# Benchtop vacuum drying oven

**Who and why**
- Pharmaceutical, battery and electronics laboratories dry powders and parts that spoil in a hot-air oven. At low pressure, water and alcohols leave at lower temperature.
- Volume: 2,000 ovens a year.

**What it must do**
- Eight shelves, each for a tray of 250 × 250 mm and 25 mm high. Any shelf carries 8 kg, and all together 25 kg.
- Settings up to 220 °C, reached in 45 minutes when empty. Once steady, shelves stay within 10% of the setting.
- Down to 1 mbar within 15 minutes, with the customer's pump of about 3 l/s.
- At the end, let in air or inert gas gently (hose 3/8 in, supply 0.2 bar). A forgotten gas supply must not build up pressure.
- The operator sees the load with the door shut, also in a dim room.
- One hand shuts the door, with at most 80 N.

**What it fits**
- Pump connection: KF25.
- Outlet: NEMA 5-20, 110 to 126 V, at most 16 A continuously.
- Bench space with the door shut, with handle, cables and ports but without hoses: 750 wide, 600 deep, 550 high (mm).
- Two people lift it: at most 55 kg.

**Safety and care**
- If the temperature control fails, shelves stay within 30 K of the setting.
- Outer metal surfaces stay below 70 °C at full heat.
- Surfaces that meet vapour stand water and alcohols, shed nothing and wipe clean.

**Cost**
- Factory cost at most $1,100.
- Processes and suppliers are open.

**Design reasoning**

## What air pressure and heat ask for

Outside air presses at 0.101 N/mm². On a wall of 305 × 280 that is 8.6 kN, and on the door's glass about 10 kN, at the same time as the steel is hot. I size the oven for 250 °C, 10 kg a shelf and 30 kg in all, to stand clear of the brief.

## Decisions

1. **Controls stand beside the chamber.** A bay 133 wide on the left holds valves, controller and electrics. On top, such a bay makes the oven 483 + 133 = 616 high. Trimming the shelf pitch to the brief's trays wins back only about 20, so 550 is missed. Behind the chamber, depth becomes 512 + 133 = 645; shorter shelves save about 33, and 600 is missed too. A partition keeps the bay out of the insulation, and louvres cool it.

2. **The vessel is thin stainless sheet with ribs.** The chamber is 305 × 280 × 305, of 304 sheet 2.5 thick, with three hoops round it and three ribs on its back. The widest bay is 82 clear: 0.101 × 82² / (2 × 2.5²) = 54 MPa, under half of the 118 MPa proof stress at 250 °C. Plain plate would need about 7 mm. That adds some 15 kg and saves 3 kg of ribs, which puts this oven at about 59 kg.

3. **The glass seals, and floats in the door.** A pane fixed in the door would drag hinges and latch along as the gasket sinks. Here two springs push the pane towards the chamber on trunnions that slide in slots. Latched, it has been pushed back 2.85 mm; vacuum squeezes the gasket by about 2.1 mm, and the pane follows freely. So the 10 kN goes from glass to gasket to vessel, past the hinges.
   - The pane is 12.7 thick, toughened. Supported on the outer ridge, 327 × 302, it bears 0.32 × 0.101 × (302 / 12.7)² = 18 MPa. At 10 mm it would bear 29, against the 30 I allow.
   - Each spring gives about 21.5 N/mm × 5.35 mm = 115 N when latched. Gas in the chamber lifts the pane at about 230 N / 0.098 m² = 2.3 kPa, but the gasket's soft lip follows it, so a forgotten supply has no sure way out there.
   - A second pane, 4 thick, keeps hands off the hot one. LED strips lie between the two, outside the vacuum.

4. **A cam pulls the door home.** It passes behind a roller on the cabinet. Hinges and latch share the springs' force, so the roller gets about 115 N, and at most 145 N with the springs fully pressed. The ramp's steepest slope is 0.39: 145 × 0.39 × 16.7 mm = 0.94 N m, or 10 N on a lever of 95, plus friction.

5. **Heaters lie outside the vacuum.** Elements in the chamber would put live parts in solvent vapour and need sealed lead-throughs. Instead, 14 mica strips of 210 × 72 lie beside the hoops and ribs, on five walls. The strongest, on floor and side walls, give 117 W on 151 cm², about 0.8 W/cm². Studs welded on the outside clamp them, so no fastener pierces the wall. Together they have 8.77 Ω, which gives 1,380 W at 110 V. With 159 W a strip on the floor, they would have 8.08 Ω: at 126 V the oven would draw 15.9 A, and ribbons 1% under their nominal resistance would use up the margin to 16 A. The weaker floor makes warm-up about a tenth longer.

6. **Heat reaches the shelves by contact and radiation.** Each shelf is a pan of 5052 aluminium, 292 × 286 × 14 and 1.2 thick, whose floor lies flat on channels welded to the heated side walls. With 98 N on it, the moment is 98 × 273 / 8 = 3.3 N m; its section modulus of 144 mm³ makes that 23 MPa.

7. **Three guards stand over the heat.** The controller reads a probe in a block on the left wall and pulses a solid-state relay. A separate capillary thermostat, with its bulb on the same wall, cuts the heaters if the relay sticks. The floor has as many watts as a side wall and no shelf to feed, so it also has a 300 °C limiter.

8. **Pumping needs the wider tube.** The pump's line is 10 × 1, and its narrowest place is a valve seat of 6. I estimate about a minute for the last step from 10 to 1 mbar. Flow goes with the fourth power of the bore, so 6 × 1 tube would carry a sixteenth and spend about a quarter of an hour on that step alone. The gas line can be 6 × 1. Its valve has a slender needle for gentle filling.

9. **Wool takes the heat.** It is 76 thick on the left and 66 on the right, the thinnest. The hoops take 25 of that, so 41 remain over them: 0.06 × 225 / 0.041 gives 329 W/m², which lifts the cabinet's wall about 33 K over the room. Mica pads under the vessel's four feet slow the heat and let the vessel grow.

## How 2,000 a year are made

The cost aim rules out press tools for large sheet pieces that an oven needs only once or twice.

- **Vessel:** laser-cut, corners rolled, TIG-welded. One sheet forms four walls, so these need one seam, on top.
- **Cabinet and door:** DC01 steel, 0.8 to 1 thick, laser-cut or punched, folded, welded and powder-coated. Large pieces are stainless only where vapour or heat is.
- **Shelves, runners, clamp plates:** 8 to 14 an oven, which pays for dies.
- **Mica pieces:** cut on steel-rule dies, so they are flat, with no bends.
- **Valve bodies, stems and seats, ports, pins:** turned.
- **Latch cam, handle:** investment-cast and die-cast; their squares are broached afterwards.
- **Controller housing, knobs, dial:** moulded, with draft and even walls.
- **Gasket:** moulded silicone, with a split ring for its undercut.

**Bought:** glass, wool, heating ribbon, probe, thermostat, limiter, relay, gauge, switch, breaker, tube fittings, springy washers, rubber feet, cord.

## Order of assembly

1. Weld and coat the cabinet; fit feet, locating screws and wool mats.
2. Weld, passivate and leak-test the vessel. Clamp on the heaters, fit probe and fittings, and wrap it.
3. Slide it in from the rear until its pads meet the locating screws. Screw it down from below and put on the gasket.
4. Fit gauge, controller, thermostat, switch, valves and electrics.
5. Lay in the inner rear pad, push in the tubes, then close the back with port panel, outer pad and cover.
6. Build the door: outer pane, inner panel, lights, latch, springs, sealing pane.
7. Fit the keeper, hang the door, plug in its light, close the service panel and slide in the shelves.

## Verdict on each target

- **Shelves:** met. Inside, each is 289 × 283, with 27.8 free height at its edges. Over one shelf, the probe's block leaves about 275 of the width.
- **Load:** to be tested at full heat, where aluminium creeps. With 10 kg spread over a shelf, I calculate 23 MPa in the shelf and about 16 in the runner's flange. How far the shelf sags over long use has still to be worked out; if too far, it needs thicker sheet.
- **220 °C in 45 minutes, shelves within 10%:** to be tested. I estimate 39 to 44 minutes to 250 °C.
- **1 mbar in 15 minutes:** to be tested; a few minutes expected.
- **Gentle filling, no pressure build-up:** the port's barbs, 10.6 across, fit the 3/8 in hose; gentle filling is to be tested; safety from a forgotten supply is missed. The pane lifts at about 23 mbar, but only by 1.15 mm, and the lip can follow it by 2, so the gas must push the lip aside. That is no sure way out: a relief valve for the full gas flow must sit between vent valve and chamber and blow off behind the cabinet, away from the bay's live contacts, at the price of another joint to leak-test. Still to be worked out are its branch through the bay, and a valve that opens below 23 mbar, passes all the gas and yet seals against vacuum. Then it has to be tested at full gas flow.
- **View and light:** missed for low loads with all eight trays in; the light is to be tested. There are a window of 302 × 283 and two LED strips, but the loads show only from the front, through gaps of 16 between the shelves. Over a tray 25 high only 3.8 stays free, which hides low loads. Will the buyer accept a view with every second shelf out?
- **Closing force:** to be tested. With friction I estimate 25 N on the handle, and 70 at worst.
- **KF25:** met: the port's flange is 40 across, with a recess of 26.2 and a taper of 15°, as in ISO 2861.
- **Current:** met by calculation. 126 V / 8.77 Ω = 14.4 A, and 14.7 A with light and controls. Even ribbons 8% under their nominal resistance keep it within 16 A.
- **Bench space:** met, at about 665 × 560 × 483 against 750 × 600 × 550, with the door's cable loop and room for the mains cord to turn down.
- **Mass:** the pieces add up to about 47 kg. That meets the brief's 55 but misses my own aim of 41.
- **Control failure within 30 K:** missed. The limit holds only if the user sets the thermostat about 20 K over the run. A cut-out with its own sensor must replace it, follow the setting unaided, a lowered one only as the oven cools, and stay off until reset by hand; it takes money and room in the bay. Where it sits, how it learns the setting and what it switches have still to be worked out.
- **Outer metal below 70 °C:** to be tested, first round the chamber's mouth, where the wool stops.
- **Vapour and cleaning:** stainless steel, aluminium, glass, silicone and copper sealing rings, with PEEK and FKM in the valves; to be tested with the customers' solvents. Wiping clean is missed behind the runners, the shelves' guides, the probe's block and the bulb's pocket, whose stitched welds leave gaps that no cloth reaches: these pieces must come out for cleaning, or the gaps be closed.
- **Cost:** not costed, so the $1,100 isn't shown; parts and labour must be added up, with relief valve and cut-out. Laser-cut sheet, the painted cabinet and the thin ribbed vessel serve it.

**Weak spots**
- The floor runs hottest. At a setting of 100 °C I expect 200 °C or more at one spot during warm-up, so loads belong on the shelves. A spill can still scorch there: how to hold the floor nearer the setting has to be worked out.
- The thermostat resets itself, so a stuck relay can go unnoticed until the cut-out replaces it.
- Hoops at about 65 MPa and ribs at 75 are estimates still to be tested.
- The hinges' stops and the light's cable stand out beyond the right wall.

The model that follows still lacks the relief valve and the cut-out. I can't release the oven until both are built in and tested, the other open points above are closed, and the buyer has settled the view.

design.py (build123d, millimetres) builds the pieces and their assembly, and ends with product, the parts list, where each made piece names the folder of its shop programs. Its other words: bodies: what moves as one, the first standing still; joins: how the copies of a body hold; joints: a tree, each at 0 in the pose drawn; stops: copies that meet at the end of a range; followers: pushed along until they touch; springs: their two ends; order: each copy with the way it comes from, and how far; show: about six seconds of the product at work; bends: pressed aside as the other moves; carries: the load of its use; yearly: how many are made in a year; spec: the ratings, loads, sizes and flows of such a product; harnesses: wires and cables with their ends, holds and runs, cut to length. Part 1 of 6:

FILE: design.py
"""Benchtop vacuum drying oven: 26 litres, 250 C, five heated walls, eight shelves."""

import math

from build123d import *


# Cabinet. x runs from the left wall, y from the front, z from the bench.
WIDTH, DEPTH, HEIGHT = 594, 380, 450
FOOT_H, FOOT_D, FOOT_TIP_D = 33, 51, 41
FOOT_SEAT = 8
FOOT_X, FOOT_Y = (160, 552), (30, DEPTH - 30)
TOP_Z, MID_Z = FOOT_H + HEIGHT, FOOT_H + HEIGHT / 2
SHEET, BEND_R = 1, 1.5
FOLD = SHEET + BEND_R  # outside radius of a bend
REAR_Y = DEPTH - SHEET  # the flanges on which the rear covers lie
FLANGE = 15
PILOT, SMALL_PILOT, GAUGE_PILOT, SOCKET_PILOT = 3.2, 2.7, 2.3, 1.7  # for tapping screws 4.2, 3.5, 2.9 and 2.2
M3, M4, M5, M6, M10 = 3, 4, 5, 6, 10
CLEAR_3, CLEAR_SMALL, CLEAR_4, CLEAR_5, CLEAR_6, CLEAR_10, CLEAR_12, CLEAR_16, CLEAR_20 = 3.4, 4, 4.5, 5.5, 6.6, 11, 12.2, 16.2, 20.2
CLINCH_4, CLINCH_5, CLINCH_6 = 5.4, 6.4, 8.7  # holes for clinch nuts
LOCK_WASHER_T = 0.5  # toothed: it bites through paint, and so earths what it holds
EDGE, DRILL_POINT, REAMER_TAKES = 0.5, 140, 0.2  # chamfer on machined edges; the point that carbide drills leave; on the diameter
ROOT_R, RIB_R, FINE_R = 0.7, 0.5, 0.2  # inside corners of mouldings: at walls, at ribs, in shallow recesses
DRAFT, LAND = 1.5, 0.5  # of mouldings; over the land, a rim stands square to the parting face
PARTITION_X, PARTITION_LIP, PARTITION_REAR_LIP = 133, 12, 26
CHANNEL_W, CHANNEL_TOP, CHANNEL_H, CHANNEL_L = 50, 28, 14, 360
CHANNEL_Z = FOOT_H + SHEET + CHANNEL_H
HINGE_PLATE, KEEPER_PLATE = (50, 80, 6), (30, 90, 10)  # tapped plates behind hinges and keeper
COVER_SPLIT, COVER_INSET, COVER_T = 121, 2, 0.8
BEAD_L, BEAD_W, BEAD_H, BEADS, BEAD_PITCH = 370, 8, 3, 3, 110
COVER_X = (COVER_SPLIT + 0.25, WIDTH - COVER_INSET)
REAR_SCREW_EDGE = 8
REAR_SCREW_Z = [MID_Z + k * 126 for k in (-1.5, -0.5, 0.5, 1.5)]
PORT_PANEL_SCREWS = [(x, z) for x in (REAR_SCREW_EDGE, COVER_SPLIT - 6) for z in REAR_SCREW_Z]
REAR_COVER_SCREWS = [(x, z) for x in (COVER_SPLIT + 6, WIDTH - REAR_SCREW_EDGE) for z in REAR_SCREW_Z]
REAR_COVER_SCREWS += [(x, z) for x in (280, 434) for z in (FOOT_H + REAR_SCREW_EDGE, TOP_Z - REAR_SCREW_EDGE)]

# Service panel in the left wall
HATCH_W, HATCH_H, HATCH_GAP = 330, 400, 1.5
HATCH_SCREW_Z = 448
HATCH_LIP, HATCH_LIP_Z = 9, (76, 420)
RELIEF_W, RELIEF_DEEP = 1.5, 3
SEAT_L, SEAT_Z, SILL_Z = 350, (441, 470), 66  # the panel bears on a strip above and on the base's flange below
HOOK_Z, HOOK_L, HOOK_FOOT, HOOK_TIP, HOOK_ANGLE = 68.5, 200, 16, 10, 30
LOUVRE_L, LOUVRE_W, LOUVRE_H = 60, 12, 4
LOUVRE_COLUMNS, LOUVRE_PITCH, LOUVRE_ROWS, LOUVRE_TOP_Z = 140, 25, 12, 398
LOUVRES = [(side * LOUVRE_COLUMNS / 2, LOUVRE_TOP_Z - MID_Z - k * LOUVRE_PITCH) for side in (-1, 1) for k in range(LOUVRE_ROWS)]
SIDE_LATCH_W, SIDE_LATCH_H, SIDE_LATCH_Z = 36, 83, 395.5
SIDE_LATCH_CUT = (28, 75)
SIDE_LATCH_PIVOT = (0, 29, -3)

# Control column
COLUMN_X = 70
FILM = 0.3
OVERLAY_W, OVERLAY_H, OVERLAY_Z = 116, 220, 177
CAUTION_H, CAUTION_Z = 22.5, 54.5
WARNING_W, WARNING_H, WARNING_Z = 44, 28, 270.5
GAUGE_Z, GAUGE_FLANGE, GAUGE_BEZEL, GAUGE_DIAL, GAUGE_PCD = 437, 72, 57, 48, 65
GAUGE_CASE, GAUGE_REACH = 52, 46
GAUGE_ZERO, GAUGE_SWEEP = -40, 260
CONTROLLER_Z, BEZEL, BEZEL_H, FACIA = 345, 96, 5, 88
CONTROLLER_CUT = 92  # 1/4 DIN cut-out, IEC 61554
BEZEL_RIB, BEZEL_RIB_L, BEZEL_RIB_SPAN, BEZEL_POST, INSERT_D = 1.2, 3, 64, 7, 4
LCD_W, LCD_H, LCD_UP = 60, 40, 11.5
KEY_W, KEY_H, KEY_Y = 12, 10.5, -31
KEYS = [(x, KEY_Y) for x in (-30, 0, 15, 30)]
KEY_MAT, TACT_H = (78, 15.5, 1.5), 7.5
BOARD, BOARD_T, BOARD_Z, BOARD_HOLE, STANDOFF_L = 86, 1.6, -5, 3.2, 20
BOARD_POSTS = [(x, y) for x in (-39, 39) for y in (-19, 19)]
MAINS_AT, PROBE_PLUG_AT, OUTPUT_PLUG_AT = (0, 31), (-11, -31), (10, -31)  # terminal plugs on the power board
LINK_AT = (27, -4)  # the boards' link, as seen from the front
POWER_BOARD_Z = BOARD_Z - BOARD_T - STANDOFF_L
CASE_FLOOR_Z, CASE_WALL, CASE_R = POWER_BOARD_Z - BOARD_T - STANDOFF_L, 2, 2.5
CASE_PAD_W, CASE_PAD_T, CASE_RIM_Z = 100, 3, -SHEET - 2
CASE_VENTS, CASE_VENT_PITCH, CASE_VENT_L, CASE_VENT_W, PLUG_WINDOW_W, PLUG_WINDOW_H = 9, 7, 30, 2.5, (20, 42), 19
VACUUM_Z, VENT_Z = 246, 166
KNOB_D, KNOB_BODY, KNOB_FACE, KNOB_LUGS, KNOB_LUG_W, KNOB_Z, VALVE_WASHER_D = 48, 43, 36, 8, 9.5, (38, 50), 40
KNOB_HUB, KNOB_WALL, KNOB_ROOT_R = 16, 3, 0.8
KNOB_BUSH_D, KNOB_BUSH_Z, KNOB_SQUARE_R, SET_SCREW_Z, SET_SCREW_L = 12, (31, KNOB_Z[1] - KNOB_WALL), 0.4, 34.5, 3
KNOB_SEAT, KNURL_L, DIAL_SEAT = 4, 8, 6  # the hubs of knobs and dial are straight over their seat, behind a drafted lead-in
DIAL_X, DIAL_Z, DIAL_RING_D, DIAL_D, DIAL_H = 51, 99, 53, 43, 18
TICKS, TICK_SWEEP, DIAL_TURN, TICK_R, TICK_L, TICK_W = 26, 225, 270, 17, 3.5, 1
THERMOSTAT_SPAN, THERMOSTAT_L, DIAL_HOLE, DIAL_WALL, DIAL_HUB_WALL, DIAL_SKIRT_Z, DIAL_HUB_Z = 28, 30, 10, 2, 1.2, 3, 6
CLIP_T, CLIP_GRIP = 0.25, 0.04  # the dial's spring clip
SWITCH_X, SWITCH_Z, ROCKER_PITCH, ROCKER_TILT = 102.5, 99, 10.8, 8
SWITCH_CUT, ROCKER_PIVOT = (28.5, 22), 1.1

# Vessel, as seen from behind: x to the oven's left, y up, z from the cabinet's front to the rear
CHAMBER_X = 369
CHAMBER_W, CHAMBER_H, CHAMBER_D, CHAMBER_R = 305, 280, 305, 36
WALL, RIB_T, RIB_H, BEAD_ROOM = 2.5, 3, 25, 5
MOUTH_Y, MOUTH_FLANGE, MOUTH_T, MOUTH_GAP = -7, 15, 4, 8
BACK_Y = MOUTH_Y + CHAMBER_D
FIRST_HOOP, HOOPS, RIB_PITCH = 45, 3, 85
HOOP_Y, BACK_RIB_X = [FIRST_HOOP + k * RIB_PITCH for k in range(HOOPS)], (-RIB_PITCH, 0, RIB_PITCH)
BACK_RIB_H, RIB_TIP, RIB_SNIPE = 35, 10, 45
CRADLE_T, CRADLE_FOOT, CRADLE_H, CRADLE_END, CRADLE_HOLE, PAD_W, PAD_T = 2.5, 25, 58, 18, 14, 22, 3
CRADLE_LAP_X, CRADLE_LAP_H = (106, 165), 22  # where a cradle lies on its hoop
PAD_NOSE, PAD_FORK, PAD_FORK_DEEP = 20, (9.5, 15), 4  # the fork takes the head of a locating screw
CRADLE_Y = (HOOP_Y[0] + RIB_T, HOOP_Y[-1] + RIB_T)
CRADLE_SCREWS = [(x, y + CRADLE_HOLE) for y in CRADLE_Y for x in FOOT_X]
LOCATOR_Y = CRADLE_Y[0] + CRADLE_HOLE - PAD_NOSE
WOOL, WOOL_TOP, WOOL_RIGHT, WOOL_R, WOOL_FRONT = 76, 66, 53, 90, 15
MAT_W, MAT_D, MAT_T, TIE_WIRE, TIE_WIRE_Y = 338, 320, 13, 1, (65, 270)
LEAD_WAY, LINK_WAY, FITTING_ROOM, INNER_PAD_T = 16, 8, 23, 25  # in the wool
RING_Y, RING_OUT, RING_CUT = BACK_Y + WALL + LEAD_WAY / 2, RIB_H + LEAD_WAY / 2, 42  # the heaters' leads, under the insulation pad
RING_LEFT, RING_RIGHT = (CHAMBER_X + side * (CHAMBER_W / 2 + RING_OUT) for side in (-1, 1))
RING_LOW, RING_HIGH = (MID_Z + side * (CHAMBER_H / 2 + RING_OUT) for side in (-1, 1))
BULB_D, BULB_L, POCKET_D, POCKET_WALL, POCKET_L, POCKET_OUT, POCKET_PLUG = 5, 65, 8, 1.2, 82, 6, 2
GASKET_IN, GASKET_OUT, GASKET_H, RIDGE_R, RIDGES = -1.5, 27.5, 15, 2.5, (4.5, 11)  # across: from the chamber's wall outward
SEAM_W, SEAM_H = 0.8, 0.2
GASKET_GRIP = 1.5  # it is stretched on by so much a side
GASKET_HOOK, GASKET_HOOK_L = 4, 90
GASKET_NECK, GASKET_GROOVE, GASKET_BARB, GASKET_BARB_T = 5, SHEET + 0.2, 4, 4  # where it passes the cabinet's front
LIP_RISE, LIP_REACH, LIP_ROOT, LIP_TIP = 2, 5.5, 1.5, 0.5  # over and beyond the outer ridge's crest; stretched, it ends 5 inside the pane's flat
SHELF_W, SHELF_D, SHELF_H, SHELF_T = 292, 286, 14, 1.2
SHELVES, SHELF_PITCH, SHELF_TOP_Z, SHELF_FRONT = 8, 30, 375.5, 1
SHELF_Z = [SHELF_TOP_Z - k * SHELF_PITCH for k in range(SHELVES)]
OVER_SHELF = [z + (SHELF_PITCH - SHELF_H) / 2 for z in SHELF_Z]  # the middle of the gap over each shelf
RUNNER_W, RUNNER_L, RUNNER_T = 16, 282, 1
GUIDE_W, GUIDE_L, GUIDE_T, GUIDE_RAMP, GUIDE_UP = 4.5, 250, 1.2, 25, 3

# Heaters: a wall has a strip in each bay between its stiffeners, in series. x along the strip, z from the vessel's wall
HEATER_ENDS, HEATER_W, MICA, RIBBON_T, CLAMP_T = (-100, 110), 72, 0.5, 0.1, 1.2
CARD_Z, HEATER_T = MICA + RIBBON_T, 3 * MICA + 2 * RIBBON_T
PLATE_TOP = HEATER_T + CLAMP_T
SIDE_RIBBON, TOP_RIBBON, BOTTOM_RIBBON, BACK_RIBBON = 2.1, 1.3, 2.1, 0.4  # widths: 2.2 m of NiCr 80/20 have 11.4, 18.4, 11.4 and 60 ohm
STUD_L, STUD_BASE, STUD_BASE_T = 12, 10, 1  # earth studs
STUD_X, HEATER_STUD_L, STUD_FLANGE, STUD_FLANGE_T, STUD_HOLE, CLAMP_HOLE = (-64, 8, 80), 16, 6.5, 0.8, 7.2, 6
CLAMP_WASHER_D, CLAMP_WASHER_T = 11, 1.2
HEATER_STUDS = [(x, 0) for x in STUD_X]  # the last stands between the winding and the terminal block
FIRST_TURN, LAST_TURN, TURN_PITCH, TURN_NOTCH, TURN_REACH = -88, 72, 8, 4, 31
WINDING = [x for x in range(FIRST_TURN, LAST_TURN + 1, TURN_PITCH) if all(abs(x - stud) != TURN_PITCH for stud in STUD_X[:-1])]  # it opens round the studs
BIGHT_X, EYE_W, EYE_L, TAIL_EYE_X = FIRST_TURN - TURN_PITCH / 2, 3, 26, 85  # eyes in the card, for the ribbon's middle and its lower tail
BLOCK_X, BLOCK_L, BLOCK_W, BLOCK_H, BLOCK_SEAT, BLOCK_RELIEF, SPIGOT_D, SPIGOT_H, SPIGOT_PLAY = 96, 47, 16, 4, 15, 0.3, 12, 1, 0.6
BLOCK_STUD_L, BLOCK_SPRING_T = 10, 0.5
BARRIER_SPAN, BARRIER_L, BARRIER_T, BARRIER_H = 17, 13, 2, 4
POLE_SPAN, POLE_FLATS, POLE_HEAD_T, POLE_L, POLE_NUT, POLE_HOLE, RING_LUG = 30, 5.5, 2, 12, 2.4, 7, 0.8
POLES = [(BLOCK_X, side * POLE_SPAN / 2) for side in (-1, 1)]
POLE_Z, LUG_Z = HEATER_T - MICA + POLE_HEAD_T, PLATE_TOP + BLOCK_H + POLE_NUT
LANE_X = 66  # where a wall's leads run to the rear
LIMITER_X, LIMITER_D, LIMITER_H, LIMITER_FOOT, LIMITER_PITCH = 18, 16, 13, 0.5, 10  # from its stud
LIMITER_TABS = (LIMITER_X + 14, 0, 11)  # their tips

# Valves and tubes
PIPE_D, PIPE_PITCH, PIPE_CORE = 13.157, 1.337, 11.8  # 1/4 pipe thread: Rp, ISO 7-1, in valves and ports; G, ISO 228, in the wall stubs
PIPE_TAP, PIPE_RUN_OUT, TAPER_IN, PARALLEL_IN = 14, 2.5, 9.7, 12  # 11 of full thread and the tap's lead; how far the fittings go in
FINE_PITCH, THREAD_RELIEF, PORT_RELIEF_D = 1, 2, 16.6  # of stems, necks and ports
LARGE_TUBE, SMALL_TUBE, TUBE_WALL, TUBE_R, TUBE_TURN_Y = 10, 6, 1, 20, 366
FITTING_L, FITTING_STOP, ELBOW_RISE, ELBOW_STOP = 24, 10, 14, 12
STUB_D, STUB_SPIGOT, STUB_L = 20, 16, 14
STUB_X, STUB_SEAL_T = 250, 1.5
PROBE_D, PROBE_L, PROBE_NECK, PROBE_OUT, PROBE_BLOCK, PROBE_BORE = 6, 100, 22, 14, (20, 10, 30), 6.2
PROBE_AT = (CHAMBER_X - CHAMBER_W / 2 + PROBE_OUT, OVER_SHELF[4])
POCKET_AT = (CHAMBER_X - CHAMBER_W / 2 + POCKET_D / 2, OVER_SHELF[6])  # in the chamber, on the probe's wall
STUBS = [*[(STUB_X, OVER_SHELF[k]) for k in (5, 7, 0)], PROBE_AT]  # pump, vent, gauge, probe: no shelf covers them
NOTCH_Z, NOTCH_H, NOTCH_Y = (110, VENT_Z, VACUUM_Z, 422), 20, 352  # the partition's ways for capillary and tubes
CAPILLARY_D, CAPILLARY_R, CAPILLARY_Y = 1.5, 8, RING_Y + 5
CAPILLARY_WAY = [(143, CAPILLARY_Y, 96), (143, TUBE_TURN_Y, 110), (62, TUBE_TURN_Y, 106), (62, 260, DIAL_Z)]
VALVE_D, VALVE_FLAT, VALVE_END, VALVE_SIDE_Z, VALVE_WAIST_Z, VALVE_TAIL = 40, 18.5, -56, -22, -33, 22
NECK_D, NECK_TOP, SEAT_D, VALVE_SEAT_Z, VALVE_BORE = 18, 20, 6, -30, 10
SEAT_BORE, SEAT_H, SEAT_LEAD, SEAT_GRIP, SEAT_MOUTH_ANGLE = 9, 6, 1.2, 0.06, 118  # a step of its own: the seat passes the side port untouched
VALVE_FLOOR_Z, SEAT_MOUTH_Z = VALVE_SEAT_Z - SEAT_H, VALVE_SEAT_Z + EDGE
VALVE_REAMED_Z, SEAT_REAMED_Z = SEAT_MOUTH_Z + 0.7, VALVE_FLOOR_Z + 1
STEM_THREAD, STEM_THREAD_Z, STEM_D, STEM_SQUARE, STEM_RING_Z, VALVE_LIFT = 12, 4, 8, 6, -12, 4
STEM_TAP_Z, STEM_END, KNOB_GRIP = STEM_THREAD_Z - 2, KNOB_Z[1] - 3.5, 0.08
STEM_FLATS = STEM_SQUARE - 0.08
STEM_CORE, RING_LEAD_Z = STEM_THREAD - FINE_PITCH, (STEM_TAP_Z - 2, STEM_TAP_Z - 3.5)
RING_GROOVE_D, RING_GROOVE_W = 7.6, 2  # for an O-ring 7 x 1.5, ISO 3601
VALVE_WASHER_T, CAP_Z, CAP_TOP, HEX_BAR = 1.5, NECK_TOP - 7.5, NECK_TOP + 3, 22
PORT_X, PORT_OUT, PORT_IN, PORT_COLLAR, PORT_FLATS = 40, 38, 14, 6, 24
KF_D, KF_RIM, KF_TUBE, KF_BORE, KF_RECESS, KF_RECESS_DEEP, KF_TAPER = 40, 3, 28, 24, 26.2, 2.5, 15  # KF25, ISO 2861
BARB_D, BARB_ROOT, BARB_L, BARB_LAND, BARBS = 10.6, 9, 5, 2, 3  # for 3/8 inch hose
BARB_Z = [PORT_OUT - BARB_L - k * (BARB_L + BARB_LAND) for k in range(BARBS)]

# Door, as seen from its inner side: x to the free edge, y up, z from the outer face to the chamber
DOOR_W, DOOR_H, DOOR_T, DOOR_FRONT, DOOR_OPEN = 454, 440, 22, -58, 160
DOOR_LIP = 16
INNER_INSET, INNER_R = 3, 8
INNER_Z = DOOR_T + SHEET
WINDOW_W, WINDOW_H, WINDOW_R = 302, 283, 15
WELL_W, WELL_H = 333, 314
WELL_DEEP, WELL_LIP = 20, 10
SCREW_X, SCREW_Y = DOOR_W / 2 - 11, DOOR_H / 2 - 12
DOOR_SCREWS = [(side * x, y) for y in (SCREW_Y, -SCREW_Y) for side in (-1, 1) for x in (73, 158, 205)]
DOOR_SCREWS += [(-SCREW_X, y) for y in (198, 99, 0, -99, -198)] + [(SCREW_X, y) for y in (198, 132, 65, -18, -108, -198)]
PIN_X, PIN_Y = 583, -47
PIN_D, PIN_L, PIN_SPIGOT = 8, 12, 7
BUSH_WALL, HINGE_SOCKET_D, LATCH_SLEEVE_D = 1, 15, 22
HINGE_X, HINGE_W, HINGE_T, HINGE_H, HINGE_REACH, HINGE_SPAN, HINGE_SCREW = 565, 54, 4, 39, 60, 30, 24
HINGE_BEND_R = 5  # the least that the plate bears cold
HINGE_HOLE = 7  # the door's end play is set in these holes
BUFFER_X, BUFFER_Z, BUFFER_D, BUFFER_H, BUFFER_PLATE, BUFFER_STUD_L = 615, 25, 25, 30, 2, 18  # z from the leaf's outer face
STOP_PLATE, STOP_PLATE_NOTCH = (60, 40, 3), (20, 12)
HINGE_SCREWS = [(HINGE_X + side * HINGE_SPAN / 2, z) for z in (FOOT_H + HINGE_SCREW, TOP_Z - HINGE_SCREW) for side in (-1, 1)]
PANE_W, PANE_H, PANE_T, PANE_Z = 353, 360, 12.7, 37
PANE_TRAVEL, PANE_PLAY = 4, 1.4  # it stands on its lower collar; the play above takes up the glass's tolerance
RAIL_L, RAIL_H, RAIL_T, LINER = 361, 15, 1.5, 1
RAIL_PAD = (12, 11, 2)
RAIL_Y = PANE_H / 2 + LINER + RAIL_T
MOUNT_Y, MOUNT_L, MOUNT_W, MOUNT_EAR, MOUNT_HUMP, MOUNT_H, MOUNT_SPAN = 199, 59, 15, 8, 18.5, 21, 40
MOUNT_CROWN_R, MOUNT_ROOT_R = 4, 3
TRUNNION_D, COLLAR_D, TRUNNION_SPIGOT = 10, 12, 6
PLUNGER_H, PLUNGER_PILOT, PLUNGER_PILOT_L, SPRING_BORE, BAR_T = 4, 6, 5, 10, 15
SPRING_D, SPRING_WIRE, SPRING_COILS, SPRING_FITTED, SPRING_FREE = 9.6, 1.6, 6, 19.5, 22  # 115 N each when the door is latched
PLUNGER_Z = PANE_Z - TRUNNION_D / 2 - PLUNGER_H
MOUNT_SLOT, MOUNT_SLOT_Z = TRUNNION_D + 0.1, PANE_Z - INNER_Z - PANE_TRAVEL / 2
SPRING_Z = PLUNGER_Z - SPRING_FITTED
GUARD_W, GUARD_H, GUARD_T, TAPE_T = 330, 310, 4, 1  # outer pane
GUARD_Z = SHEET + TAPE_T + GUARD_T
LED_X, LED_W, LED_TOP, LED_END = 160, 10, 156, -102
LEDS, LED_PITCH, LED_FIRST = 20, 12.7, 2.8
LED_TOOLING, TOOLING_HOLE = [(-2.7, -63), (-2.7, -190)], 1.2
BOOT_TOP, BOOT_L, BOOT_D, BOOT_Z, BOOT_WALL = -91, 43, 9, 4.8, 0.6
CARRIER_T = 2
TIE_X, TIE_Z, TIE_H = (-138, 0, 138), 13, 5.5
SOCKET_Y, FEED_Y = -139, -147
SOCKET_FLANGE_W, SOCKET_FLANGE_T, SOCKET_SPAN, SOCKET_EAR = 16, 1, 23, 7
PLUG_OUT, PLUG_UP, PLUG_GRIP = 23.5, 21, 12
LATCH_X, LATCH_Y = 208, 23
SPINDLE_D, SPINDLE_FLATS, SPINDLE_TAP, SPINDLE_DRILLED, BUSH_FLANGE = 10, 8, 10, 12.5, 1
WAVE_GAP, WAVE_POCKET, WAVE_BORE = 4, 3.2, 15  # the cam's hub lands on the bush at the spring's working height
CAM_SEAT_Z = INNER_Z + BUSH_FLANGE + WAVE_GAP
CAM_Z = CAM_SEAT_Z - WAVE_POCKET
CAM_HUB, CAM_L, CAM_R, CAM_NECK, CAM_ROOT, CAM_RAMP, LATCH_WASHER_D, LATCH_WASHER_T = 17, 22.2, 19, 12, 9.5, 4.5, 12, 2
STOP_TILT, STOP_Z, STOP_L, POST_D, POST_L, POST_BORE = 10, 6, 10, 8, 10, 4.2
POST_AT = (-7.5, 14.5)  # just clear of the stop screw's head: the stop disc takes the hand's force
DISC_D, DISC_T, DISC_LUG_W, DISC_LUG_R, STOP_PIN_D, STOP_PIN_L = 21, 4, 8, 16, 6, 20
STOP_PIN_R = (LATCH_SLEEVE_D + STOP_PIN_D) / 2
STOP_PIN_ANGLE = math.degrees(math.asin((DISC_LUG_W + STOP_PIN_D) / 2 / STOP_PIN_R))
HANDLE_L, HANDLE_W, HANDLE_HUB, HANDLE_NECK, HANDLE_T, HANDLE_WALL, HANDLE_GRIP, SQUARE_R = 95, 22, 20, 20, 10, 2.7, 12, 1
HANDLE_NOSE, HANDLE_WAIST, HANDLE_WELL = 13.5, 10, 15.9
DISC_Z = -BUSH_FLANGE
HANDLE_Z = DISC_Z - DISC_T
SPINDLE_ENDS = (HANDLE_Z - HANDLE_GRIP + 0.5, CAM_Z + CAM_L - 0.5)
KEEPER_X, KEEPER_Z, KEEPER_L, KEEPER_D, KEEPER_FLATS, KEEPER_CHAMFER, KEEPER_CENTRE = CHAMBER_X - LATCH_X, 255, 28, 14, 11, 1.6, 2
KEEPER_THREAD, KEEPER_RELIEF, KEEPER_NECK = (-13, 8), 2.5, 7.8
ROLLER_D, ROLLER_H, ROLLER_R, ROLLER_OUT, ROLLER_HEAD = 11, 7.5, 2.5, 22, 8
ROLLER_BORE, ROLLER_SEAT, ROLLER_SHANK = 5, 4, 9

# Electrics
SINK_AT, SINK_L, SINK_FOOT, SINK_BED = (208, 108), 90, 6, 5  # y, z on the partition
SINK_FOOT_W, SINK_FOOT_SPAN, SINK_SCREW_SPAN, FIRST_FIN, FINS, FIN_T, FIN_H, FIN_PITCH = 9, 36, 76, 27.5, 4, 2, 40, 11
SINK_W, SINK_H = 2 * (FIRST_FIN + (FINS - 1) * FIN_PITCH) + FIN_T, SINK_FOOT + SINK_BED
SINK_SCREWS = [(x * SINK_FOOT_SPAN / 2, y * SINK_SCREW_SPAN / 2) for x in (-1, 1) for y in (-1, 1)]
RELAY_SPAN = 47.6
DIN_AT, DIN_L, DIN_SPAN = (204, 325), 140, 120
TERMINALS, FUSES, TERMINAL_W, TERMINAL_H, END_STOP_W = 12, 2, 6.2, 49.5, 8
RAIL_WAYS = TERMINALS + FUSES
DRIVER_AT, DRIVER_SPAN, DRIVER_FOOT = (90, 205), 89, 5
GROMMET_AT, GROMMET_HOLE = (312, 372), 20
SMALL_GROMMET_AT, PROBE_GROMMET_AT, SMALL_GROMMET_HOLE = (28, 58), (338, 272), 10
EARTH_AT = ((95, 310), (95, 280))  # x, y on the base: the cord's stud, and that of the bonding wire
PANEL_EARTH_AT, VESSEL_EARTH_AT = (82, 85), (340, 378)  # x, z on the port panel and on the vessel's back
PARTITION_EARTH_AT = (185, 430)  # y, z
HATCH_EARTH_AT, HATCH_TAB_Z = (22, 240), 150  # the service panel's bond: x, y of its stud on the base, and its tab's height
TAB_W, TAB_T, TAB_L, TAB_OUT, TAB_ANGLE, SPADE_OUT = 6.3, 0.8, 10, 8, 45, 6.5  # push-on tab, IEC 61210
BREAKER_L, BREAKER_PITCH, SOUNDER_L, SOUNDER_PITCH, SWITCH_L, SWITCH_PITCH = 32, 18, 18, 12, 17, 10  # behind the panel; between the tabs
THERMOSTAT_TAB_Y, THERMOSTAT_TAB_Z, THERMOSTAT_PITCH = -20.5, -21, 20
CORD_AT, BREAKER_AT, SOUNDER_AT = (PORT_X, 70), (PORT_X, 120), (PORT_X, 305)  # x, z on the port panel
LIGHT_GLAND_AT = (28, 70)  # y, z on the right wall
LOOM_X, LOOM_Y = 55, (265, 175, 100)  # tie mounts on the base
RISER_AT = ((118, 120, 90), (185, 215, 90), (125, 325, 90), (262, 412, 0), (30, 125, 90),
            (300, 272, 0), (240, 272, 0), (150, 272, 0), (225, 208, 90))  # y, z and turn of those on the partition
BRIDGES = ((1, 5), (6, 10), (11, 14))  # first and last terminal of the heaters' live, the neutral and the switched live
CLAMP_Y, CLAMP_Z = 23.85, 20  # a terminal's wire entries
CORD_L, COIL_AT, COIL_R, COIL_TURNS = 1800, (330, DEPTH + 135), 100, 2
CORD_D, LEAD_D, CONDUIT_D, LINK_D, MAINS_PLUG_W, MAINS_PLUG_L = 11, 3.8, 7.5, 3, 32, 46
MAINS_BLADES, MAINS_EARTH_Y = ((6.35, 5.2, 0), (-9.1, 5.2, 90)), -6.7  # NEMA 5-20P: x, y and turn of the live and the neutral blade

UP = (Align.CENTER, Align.CENTER, Align.MIN)
DOWN = (Align.CENTER, Align.CENTER, Align.MAX)
ONWARD = (Align.CENTER, Align.MIN, Align.MIN)


# Places

def facing(origin, z_dir, x_dir):
    return Plane(origin, x_dir=x_dir, z_dir=z_dir).location


def on_front(x, z, out=0):
    return facing((x, -out, z), (0, -1, 0), (1, 0, 0))


def on_rear(x, z, y=DEPTH):
    return facing((x, y, z), (0, 1, 0), (-1, 0, 0))


def on_left(y, z, x=0):
    return facing((x, y, z), (-1, 0, 0), (0, -1, 0))


def on_right(y, z, x=WIDTH):
    return facing((x, y, z), (1, 0, 0), (0, 1, 0))


def on_rail(number):
    """Place of a terminal, counted from the rear."""
    return on_left(*DIN_AT, PARTITION_X) * Pos((number - (RAIL_WAYS + 1) / 2) * TERMINAL_W, 0)


def point(place, x=0, y=0, z=0):
    return [round(v, 4) for v in (place * Pos(x, y, z)).position]


def way(place, x=0, y=0, z=0):
    return [round(v, 6) for v in (place * Pos(x, y, z)).position - place.position]


FLIP = Rot(180, 0, 0)
VESSEL = on_rear(CHAMBER_X, MID_Z, 0)
DOOR = Pos(PIN_X, PIN_Y) * Rot(0, 0, DOOR_OPEN) * Pos(-PIN_X, -PIN_Y) * on_rear(CHAMBER_X, MID_Z, DOOR_FRONT)
DOOR_ENDS = [DOOR, DOOR * Rot(0, 0, 180)]  # top, bottom
DOOR_PIVOTS = [facing((CHAMBER_X - PIN_X, side * DOOR_H / 2, PIN_Y - DOOR_FRONT), (0, side, 0), (1, 0, 0)) for side in (-1, 1)]
SOCKET = facing((-DOOR_W / 2, SOCKET_Y, DOOR_T / 2), (-1, 0, 0), (0, 0, 1))
LATCH = DOOR * Pos(LATCH_X, LATCH_Y)
FLATS = Rot(0, 0, -STOP_TILT)
STOP_POST = Pos(LATCH_X, LATCH_Y) * FLATS * Pos(*POST_AT)
STOP_PIN = Pos(LATCH_X, LATCH_Y) * Rot(0, 0, STOP_PIN_ANGLE) * Pos(0, STOP_PIN_R)
KEEPER = on_front(KEEPER_X, KEEPER_Z)
ROLLER = Pos(KEEPER_X, -ROLLER_OUT, KEEPER_Z + KEEPER_FLATS / 2)
GAUGE = on_front(COLUMN_X, GAUGE_Z)
GAUGE_SCREWS = [Rot(0, 0, 90 + 120 * k) * Pos(GAUGE_PCD / 2, 0) for k in range(3)]
CONTROLLER = on_front(COLUMN_X, CONTROLLER_Z)
VALVES = [on_front(COLUMN_X, z, FILM) for z in (VACUUM_Z, VENT_Z)]
VALVE_SIDE = facing((VALVE_FLAT, 0, VALVE_SIDE_Z), (1, 0, 0), (0, 0, -1))
VALVE_REAR = Pos(0, 0, VALVE_END) * FLIP
PORTS = [on_rear(PORT_X, z) for z in (VACUUM_Z, VENT_Z)]
PORT_INSIDE = Pos(0, 0, -PORT_IN) * FLIP
STUB_ENDS = [on_rear(x, z, BACK_Y + WALL + STUB_L) for x, z in STUBS]
*WALL_FITTINGS, PROBE = (place * Pos(0, 0, STUB_SEAL_T) for place in STUB_ENDS)
GAUGE_REAR = GAUGE * Pos(0, 0, -GAUGE_REACH) * FLIP
DIAL = on_front(DIAL_X, DIAL_Z, FILM)
THERMOSTAT = on_front(DIAL_X, DIAL_Z, -SHEET)
SWITCH = on_front(SWITCH_X, SWITCH_Z, FILM)
ROCKERS = [SWITCH * Pos(0, side * ROCKER_PITCH / 2, ROCKER_PIVOT) * Rot(0, -side * ROCKER_TILT, 0) for side in (1, -1)]
HATCH = on_right(DEPTH / 2, MID_Z, 0)
SIDE_LATCH = on_left(DEPTH / 2, SIDE_LATCH_Z)
SINK, DIN_RAIL, DRIVER = (on_left(*at, PARTITION_X) for at in (SINK_AT, DIN_AT, DRIVER_AT))
RELAY = SINK * Pos(0, 0, SINK_H) * Rot(0, 0, 90)
HEATER_Y = [y + (RIB_PITCH + RIB_T) / 2 for y in HOOP_Y]
SIDES = {name: [VESSEL * Rot(0, 0, turn) * facing((across / 2 + WALL, 0, y), (1, 0, 0), (0, 1, 0)) for y in HEATER_Y]
         for name, turn, across in (("left", 0, CHAMBER_W), ("right", 180, CHAMBER_W), ("top", 90, CHAMBER_H), ("bottom", 270, CHAMBER_H))}
BACK = VESSEL * Pos(0, 0, BACK_Y + WALL)
WALLS = {**SIDES, "back": [BACK * Rot(0, 0, 90) * Pos(0, side * RIB_PITCH / 2) for side in (-1, 1)]}
HEATERS = [place for strips in WALLS.values() for place in strips]
LIMITER_STRIP, LIMITER_STUD = WALLS["bottom"][-1], STUD_X[1]  # the hottest place
LIMITER = LIMITER_STRIP * Pos(LIMITER_STUD, 0, PLATE_TOP)
POCKET = on_rear(*POCKET_AT, BACK_Y + WALL + POCKET_OUT - POCKET_L)
BULB = POCKET * Pos(0, POCKET_WALL - (POCKET_D - BULB_D) / 2, POCKET_PLUG)
RUNNERS = [VESSEL * Pos(0, 0, SHELF_FRONT + SHELF_D / 2) * Rot(0, turn, 0) * Pos(-CHAMBER_W / 2, z - SHELF_H - MID_Z)
           for turn in (0, 180) for z in SHELF_Z[::2]]  # right, left
GUIDE = on_rear(0, 0, GUIDE_UP) * Rot(0, 0, 180)
TOP_GUIDE_UP = SHELF_TOP_Z - SHELF_H + GUIDE_UP + GUIDE_T - (MID_Z + CHAMBER_H / 2 - CHAMBER_R)  # how far it lies up the chamber's corner
TOP_GUIDE_IN = CHAMBER_R - math.sqrt(CHAMBER_R ** 2 - TOP_GUIDE_UP ** 2)
WALL_GUIDES = [place * Pos(0 if k % (SHELVES // 2) else TOP_GUIDE_IN, 0) * GUIDE for k, place in enumerate(RUNNERS)]


# Features that many pieces share

def strip(path, t, r=BEND_R):
    """Section of bent sheet: path is one face, with the metal on its left."""
    points = [Vector(p) for p in path]
    lefts = [Vector(0, 0, 1).cross(b - a).normalized() for a, b in zip(points, points[1:])]
    pairs = list(zip([lefts[0], *lefts], [*lefts, lefts[-1]]))
    others = [p + (a + b) * (t / (1 + a.dot(b))) for p, (a, b) in zip(points, pairs)]
    with BuildSketch() as section:
        Polygon(*points, *others[::-1], align=None)
        for p, q, (a, b) in list(zip(points, others, pairs))[1:-1]:
            outer, inner = (p, q) if a.cross(b).Z > 0 else (q, p)
            fillet(section.vertices().sort_by_distance(inner)[0], r)
            fillet(section.vertices().sort_by_distance(outer)[0], r + t)
    return section.sketch


def pan(length, width, height, t, lip=0):
    """Sheet with four walls folded up from z = 0 and closed corners; lip folds a flange back inward on the walls at both ends of x."""
    fold = t + BEND_R
    with BuildPart() as tray:
        for plane, a, b, back in ((Plane.XZ, length / 2, width / 2, lip), (Plane.YZ, width / 2, length / 2, 0)):
            path = [(-a, height), (-a, 0), (a, 0), (a, height)]
            if back:
                path = [(back - a, height), *path, (a - back, height)]
            extrude(plane * strip(path, t), amount=b - fold, both=True)  # the bends end at a relief in each corner
            with BuildSketch(plane):
                with Locations((a - t / 2, fold), (t / 2 - a, fold)):
                    Rectangle(t, height - fold * (2 if back else 1), align=(Align.CENTER, Align.MIN))
            extrude(amount=b - t - 0.15, both=True)
    return tray.part


def turned(*profile):
    """Solid of revolution about z from (radius, z) corners."""
    with BuildPart() as body:
        with BuildSketch(Plane.XZ):
            with BuildLine():
                Polyline(*profile, close=True)
            make_face()
        revolve(axis=Axis.Z)
    return body.part


def level(edges, z):
    """Those of the edges that lie flat at this height."""
    return edges.filter_by(Plane.XY).filter_by_position(Axis.Z, z - 0.01, z + 0.01)


def drilling(d, depth):
    """What a drill takes out below z = 0."""
    return turned((0, 0), (d / 2, 0), (d / 2, -depth), (0, -depth - d / 2 / math.tan(math.radians(DRILL_POINT / 2))))


def countersink(d):
    """Chamfer at the mouth of a hole that runs down from z = 0."""
    return turned((0, 0), (d / 2 + EDGE, 0), (0, -d / 2 - EDGE))


def tapping(d, depth, core, drilled):
    """Blind thread below z = 0, with its chamfered mouth and the tap drill's run-out."""
    with BuildPart() as hole:
        Cylinder(d / 2, depth, align=DOWN)
        add([drilling(core, drilled), countersink(d)])
    return hole.part


def sleeve(bore, outside, length):
    """Seat of a pressed bush, with a lead-in at both ends."""
    with BuildPart() as seat:
        add(make_ring(bore, outside, length))
        with Locations(FLIP, Pos(0, 0, length)):
            add(countersink(bore), mode=Mode.SUBTRACT)
    return seat.part


def hexagon(flats, z0, z1):
    """Hexagon with chamfered corners."""
    r, corner, edge = flats / 2 - 0.1, 0.6 * flats, 0.06 * flats
    with BuildPart() as body:
        with BuildSketch(Plane.XY.offset(z0)):
            RegularPolygon(flats / 2, 6, major_radius=False)
        extrude(amount=z1 - z0)
        add(turned((0, z0), (r, z0), (corner, z0 + edge), (corner, z1 - edge), (r, z1), (0, z1)), mode=Mode.INTERSECT)
    return body.part


def chamber_outline(out=0):
    """The chamber's section, grown by out all round."""
    with BuildSketch() as outline:
        RectangleRounded(CHAMBER_W + 2 * out, CHAMBER_H + 2 * out, CHAMBER_R + out)
    return outline.sketch


def control_holes():
    """Holes for valves, thermostat and switch, in the x and z of the front."""
    with BuildSketch() as holes:
        with Locations((COLUMN_X, VACUUM_Z), (COLUMN_X, VENT_Z)):
            Circle(NECK_D / 2 + 0.25)
        with Locations((DIAL_X, DIAL_Z)):
            Circle(DIAL_HOLE / 2)
            with GridLocations(THERMOSTAT_SPAN, 0, 2, 1):
                Circle(CLEAR_4 / 2)
        with Locations((SWITCH_X, SWITCH_Z)):
            Rectangle(*SWITCH_CUT)
    return holes.sketch


def rear_pilots():
    """Pilot holes for the screws of both rear covers."""
    with BuildPart() as pilots:
        with Locations(*[on_rear(x, z, REAR_Y) for x, z in PORT_PANEL_SCREWS + REAR_COVER_SCREWS]):
            Cylinder(PILOT / 2, 4 * SHEET)
    return pilots.part


# Cabinet

def make_shell():
    """Left wall, front and right wall in one sheet, with flanges for the rear covers."""
    path = [(FLANGE, REAR_Y), (0, REAR_Y), (0, 0), (WIDTH, 0), (WIDTH, REAR_Y), (WIDTH - FLANGE, REAR_Y)]
    with BuildPart() as shell:
        extrude(Pos(0, 0, FOOT_H) * strip(path, SHEET), amount=HEIGHT - SHEET)
        with BuildSketch(Plane.XZ):
            add(control_holes())
            with Locations((CHAMBER_X, MID_Z)):
                add(chamber_outline(MOUTH_FLANGE + MOUTH_GAP))
            with Locations((COLUMN_X, CONTROLLER_Z)):
                Rectangle(CONTROLLER_CUT, CONTROLLER_CUT)
            with Locations((COLUMN_X, GAUGE_Z)):
                Circle(GAUGE_CASE / 2 + 0.5)
                with Locations(*GAUGE_SCREWS):
                    Circle(GAUGE_PILOT / 2)
            with Locations((KEEPER_X, KEEPER_Z)):
                Circle(CLEAR_10 / 2)
            with Locations(*HINGE_SCREWS):
                Circle(CLEAR_6 / 2)
        extrude(amount=-SHEET, mode=Mode.SUBTRACT)
        with BuildSketch(Plane(HATCH)):
            RectangleRounded(HATCH_W, HATCH_H, 2)
        extrude(amount=SHEET, mode=Mode.SUBTRACT)
        with Locations(on_right(*LIGHT_GLAND_AT)):
            Hole(CLEAR_16 / 2, SHEET)
        add(rear_pilots(), mode=Mode.SUBTRACT)
    return shell.part


def make_top():
    """Lies on the shell's upper edge; the seam is welded and ground flush."""
    with BuildPart() as top:
        with BuildSketch(Plane.XY.offset(TOP_Z - SHEET)):
            RectangleRounded(WIDTH, REAR_Y, FOLD, align=Align.MIN)
            with Locations((WIDTH / 2, REAR_Y)):
                Rectangle(WIDTH - 2 * FLANGE + 1, 8, mode=Mode.SUBTRACT)  # bend reliefs
        extrude(amount=SHEET)
        section = strip([(REAR_Y, TOP_Z - FLANGE), (REAR_Y, TOP_Z), (REAR_Y - FLANGE, TOP_Z)], SHEET)
        extrude(Plane.YZ.offset(WIDTH / 2) * section, amount=WIDTH / 2 - FLANGE - 1, both=True)
        add(rear_pilots(), mode=Mode.SUBTRACT)
    return top.part


def make_base():
    """Spot-welded inside the shell; its tall left flange is the service panel's sill."""
    rim, right = FOOT_H + FLANGE, WIDTH - SHEET
    with BuildPart() as base:
        across = strip([(SHEET, SILL_Z), (SHEET, FOOT_H), (right, FOOT_H), (right, rim)], SHEET)
        extrude(Plane.XZ.offset(-REAR_Y / 2) * across, amount=REAR_Y / 2 - 5, both=True)
        along = strip([(SHEET, rim), (SHEET, FOOT_H), (REAR_Y, FOOT_H), (REAR_Y, rim)], SHEET)
        extrude(Plane.YZ.offset(WIDTH / 2) * along, amount=WIDTH / 2 - FLANGE - 1, both=True)
        with Locations((HINGE_X, 0, FOOT_H)):  # room for the hinge plate
            Box(HINGE_W, 2 * FOLD, FLANGE, align=ONWARD, mode=Mode.SUBTRACT)
        with Locations(*[(x, y, FOOT_H) for x in FOOT_X for y in FOOT_Y]):
            Hole(CLINCH_6 / 2)
        with Locations(*[(x, y, FOOT_H) for x, y in CRADLE_SCREWS]):
            Hole(CLEAR_10 / 2)  # way in for the cradle screws
        add(rear_pilots(), mode=Mode.SUBTRACT)
    return base.part


def make_base_channel():
    brim, crown = CHANNEL_W / 2, CHANNEL_TOP / 2 - SHEET
    high = CHANNEL_H - SHEET
    with BuildPart() as channel:
        section = strip([(-brim, 0), (-crown, 0), (-crown, high), (crown, high), (crown, 0), (brim, 0)], SHEET)
        extrude(Plane.XZ * section, amount=CHANNEL_L / 2, both=True)
        with Locations(*[(0, y + CRADLE_HOLE - DEPTH / 2, CHANNEL_H) for y in CRADLE_Y]):
            Hole(CLEAR_6 / 2)  # wide, as the hot vessel grows 0.6 to each side
        with Locations((0, LOCATOR_Y - DEPTH / 2, CHANNEL_H)):
            Hole(PILOT / 2)
    return channel.part


def make_partition():
    """Wall between control bay and oven bay, flanged toward the control bay."""
    x, low, high = PARTITION_X + SHEET, FOOT_H + SHEET, TOP_Z - SHEET
    with BuildPart() as wall:
        plan = strip([(x - PARTITION_LIP, SHEET), (x, SHEET), (x, REAR_Y), (x - PARTITION_REAR_LIP, REAR_Y)], SHEET)
        extrude(Pos(0, 0, MID_Z) * plan, amount=HEIGHT / 2 - FLANGE - 1, both=True)
        upright = strip([(x - PARTITION_LIP, low), (x, low), (x, high), (x - PARTITION_LIP, high)], SHEET)
        extrude(Plane.XZ.offset(-REAR_Y / 2) * upright, amount=REAR_Y / 2 - 5, both=True)
        with BuildSketch(Plane.YZ.offset(x)):
            with Locations(*[(DEPTH, z) for z in NOTCH_Z]):
                SlotOverall(2 * (DEPTH - NOTCH_Y), NOTCH_H)
        extrude(amount=-PARTITION_REAR_LIP, mode=Mode.SUBTRACT)
        with Locations(*[SINK * Pos(*at) for at in SINK_SCREWS]):
            Hole(PILOT / 2, SHEET)
        with Locations(*[place * Pos(side * span / 2, 0) for place, span in ((DRIVER, DRIVER_SPAN), (DIN_RAIL, DIN_SPAN)) for side in (-1, 1)]):
            Hole(SMALL_PILOT / 2, SHEET)
        with Locations(on_left(*GROMMET_AT, PARTITION_X)):
            Hole(GROMMET_HOLE / 2, SHEET)
        with Locations(*[on_left(*at, PARTITION_X) for at in (SMALL_GROMMET_AT, PROBE_GROMMET_AT)]):
            Hole(SMALL_GROMMET_HOLE / 2, SHEET)
        add(rear_pilots(), mode=Mode.SUBTRACT)
    return wall.part


def make_panel_seat():
    with BuildPart() as seat:
        Box(SEAT_L, SEAT_Z[1] - SEAT_Z[0], SHEET, align=(Align.CENTER, Align.MIN, Align.MIN))
        with Locations((0, HATCH_SCREW_Z - SEAT_Z[0])):
            Hole(PILOT / 2)
    return seat.part


def make_hinge_plate():
    """Its edge y = 0 is welded to base or top, which take the door's moment off the front sheet."""
    with BuildPart() as plate:
        Box(*HINGE_PLATE, align=ONWARD)
        with Locations((0, HINGE_SCREW - SHEET)), GridLocations(HINGE_SPAN, 0, 2, 1):
            Hole(M6 / 2)
    return plate.part


def make_keeper_plate():
    with BuildPart() as plate:
        Box(*KEEPER_PLATE, align=UP)
        Hole(M10 / 2)
    return plate.part


def louvre_hood():
    """The form of one louvre, open along y = 0."""
    half = LOUVRE_L / 2
    with BuildPart() as hood:
        with BuildSketch(Plane.YZ):
            Polygon((-LOUVRE_W, 0), (0, 0), (0, LOUVRE_H), align=None)
        extrude(amount=half, both=True)
        with BuildSketch(Plane.XZ):
            Polygon((-half, 0), (half, 0), (half - LOUVRE_H, LOUVRE_H), (LOUVRE_H - half, LOUVRE_H), align=None)
        extrude(amount=LOUVRE_W, mode=Mode.INTERSECT)
    return hood.part

def make_side_panel():
    """Service panel of the control bay; louvres and edge lips are formed inward, along +z."""
    half, height = HATCH_W / 2 - HATCH_GAP, HATCH_H - 2 * HATCH_GAP
    lip_l, lip_y = HATCH_LIP_Z[1] - HATCH_LIP_Z[0], sum(HATCH_LIP_Z) / 2 - MID_Z
    hood = louvre_hood()
    with BuildPart() as panel:
        with BuildSketch():
            Rectangle(2 * half, height)
            with Locations((-half, lip_y), (half, lip_y)):
                Rectangle(2 * RELIEF_DEEP, lip_l + 2 * RELIEF_W, mode=Mode.SUBTRACT)  # bend reliefs
        extrude(amount=SHEET)
        section = strip([(-half, HATCH_LIP), (-half, 0), (half, 0), (half, HATCH_LIP)], SHEET)
        extrude(Plane.XZ.offset(-lip_y) * section, amount=lip_l / 2, both=True)
        with Locations(*[(x, y, SHEET) for x, y in LOUVRES]):
            add(hood)
        with Locations(*LOUVRES):
            add(hood, mode=Mode.SUBTRACT)
        with Locations((0, SIDE_LATCH_Z - MID_Z)):
            Box(*SIDE_LATCH_CUT, SHEET, align=UP, mode=Mode.SUBTRACT)
        with Locations((0, HATCH_SCREW_Z - MID_Z)):
            Hole(CLEAR_4 / 2)
    return panel.part


def make_panel_hook():
    """Spot-welded inside the service panel; wedges over the sill."""
    tip = Vector(HOOK_TIP, 0).rotate(Axis.Z, 180 - HOOK_ANGLE)
    with BuildPart() as hook:
        extrude(Plane.YZ * strip([tip, (0, 0), (HOOK_FOOT, 0)], SHEET), amount=HOOK_L / 2, both=True)
    return hook.part


def rear_sheet(x0, x1, screws):
    with BuildSketch() as sheet:
        with Locations(((x0 + x1) / 2, MID_Z)):
            Rectangle(x1 - x0, HEIGHT - 2 * COVER_INSET)
        with Locations(*screws):
            Circle(CLEAR_4 / 2, mode=Mode.SUBTRACT)
    return sheet.sketch


def make_rear_cover():
    """Three beads, pressed outward, keep the sheet from drumming."""
    with BuildPart() as cover:
        extrude(rear_sheet(*COVER_X, REAR_COVER_SCREWS), amount=COVER_T)
        for z, mode in ((0, Mode.ADD), (COVER_T, Mode.SUBTRACT)):
            with BuildSketch(Plane.XY.offset(z)):
                with Locations((sum(COVER_X) / 2, MID_Z)):
                    with GridLocations(0, BEAD_PITCH, 1, BEADS):
                        SlotOverall(BEAD_L + 2 * BEAD_H, BEAD_W + 2 * BEAD_H)
            extrude(amount=-BEAD_H, taper=45, mode=mode)
    return cover.part


def make_port_panel():
    with BuildPart() as panel:
        extrude(rear_sheet(COVER_INSET, COVER_SPLIT - 0.25, PORT_PANEL_SCREWS), amount=SHEET)
        with Locations((PORT_X, VACUUM_Z), (PORT_X, VENT_Z)):
            Hole(NECK_D / 2 + 0.25)
        with Locations(CORD_AT, SOUNDER_AT):
            Hole(CLEAR_20 / 2)
        with Locations(BREAKER_AT):
            Hole(CLEAR_12 / 2)
    return panel.part


def make_overlay():
    with BuildPart() as overlay:
        with BuildSketch():
            RectangleRounded(OVERLAY_W, OVERLAY_H, 4)
            with Locations((-COLUMN_X, -OVERLAY_Z)):
                add(control_holes(), mode=Mode.SUBTRACT)
                with Locations((SWITCH_X, SWITCH_Z)):  # clears the switch's snap wedges
                    RectangleRounded(SWITCH_CUT[0] + 1.5, SWITCH_CUT[1] + 1.5, 0.5, mode=Mode.SUBTRACT)
        extrude(amount=FILM)
    return overlay.part


def label(width, height):
    with BuildPart() as film:
        with BuildSketch():
            RectangleRounded(width, height, 2)
        extrude(amount=FILM)
    return film.part


def make_caution_label():
    return label(OVERLAY_W, CAUTION_H)


def make_warning_label():
    return label(WARNING_W, WARNING_H)


# Vessel

def make_vessel_shell():
    """One rolled sheet; its seam, along the top, is ground flush under the heater."""
    with BuildPart() as shell:
        with BuildSketch():
            add(chamber_outline(WALL))
            add(chamber_outline(), mode=Mode.SUBTRACT)
        extrude(amount=CHAMBER_D)
    return shell.part


def make_vessel_back():
    with BuildPart() as back:
        extrude(chamber_outline(WALL), amount=WALL)
        with Locations(*[(CHAMBER_X - x, z - MID_Z) for x, z in STUBS]):
            Hole(STUB_SPIGOT / 2 + 0.1)
        with Locations((CHAMBER_X - POCKET_AT[0], POCKET_AT[1] - MID_Z)):
            Hole(POCKET_D / 2 + 0.1)
    return back.part


def make_mouth_flange():
    with BuildPart() as flange:  # carries the gasket
        with BuildSketch():
            add(chamber_outline(MOUTH_FLANGE))
            add(chamber_outline(WALL), mode=Mode.SUBTRACT)
        extrude(amount=MOUTH_T)
    return flange.part


def make_hoop_half():
    with BuildPart() as hoop:
        with BuildSketch():
            add(chamber_outline(WALL + RIB_H))
            add(chamber_outline(WALL), mode=Mode.SUBTRACT)
            split(bisect_by=Plane.XZ, keep=Keep.BOTTOM)
        extrude(amount=RIB_T)
    return hoop.part


def make_back_rib():
    half = CHAMBER_H / 2
    with BuildPart() as rib:
        with BuildSketch():
            Polygon((-half, 0), (half, 0), (half, RIB_TIP), (half - RIB_SNIPE, BACK_RIB_H), (RIB_SNIPE - half, BACK_RIB_H), (-half, RIB_TIP), align=None)
        extrude(amount=RIB_T / 2, both=True)
    return rib.part


def cradle(foot):
    """Stainless leg from a hoop's corner to a base channel; x = 0 lies under the chamber's axis."""
    side = math.copysign(1, foot)
    (near, far), inner, outer = (side * x for x in CRADLE_LAP_X), foot - side * CHANNEL_TOP / 2, foot + side * CHANNEL_TOP / 2
    fold = 2 * CRADLE_T
    with BuildPart() as leg:
        with BuildSketch(Plane.XZ):
            Polygon(*[(inner, fold), (outer, fold), (outer, CRADLE_END), (far, CRADLE_H), (near, CRADLE_H), (near, CRADLE_H - CRADLE_LAP_H),
                      (inner, 3 * fold)][::int(side)], align=None)
        extrude(amount=-CRADLE_T)
        extrude(Plane.YZ.offset(foot) * strip([(0, 2 * fold), (0, 0), (CRADLE_FOOT, 0)], CRADLE_T, CRADLE_T), amount=CHANNEL_TOP / 2, both=True)
        with Locations((foot, CRADLE_HOLE)):
            Hole(CLINCH_5 / 2)
    return leg.part


def make_left_cradle():
    return cradle(FOOT_X[0] - CHAMBER_X)


def make_right_cradle():
    return cradle(FOOT_X[1] - CHAMBER_X)


def make_cradle_pad():
    """Bonded under a cradle, it slides along the base channel; at the front, its fork stops on the locating screw with all holes in line."""
    root, mouth = (width / 2 for width in PAD_FORK)
    with BuildPart() as pad:
        with BuildSketch():
            with Locations((0, -PAD_NOSE)):
                Rectangle(PAD_W, PAD_NOSE + PAD_W / 2, align=(Align.CENTER, Align.MIN))
                Polygon((-mouth, 0), (mouth, 0), (root, PAD_FORK_DEEP), (-root, PAD_FORK_DEEP), align=None, mode=Mode.SUBTRACT)
        extrude(amount=PAD_T)
        Hole(CLEAR_5 / 2)
    return pad.part
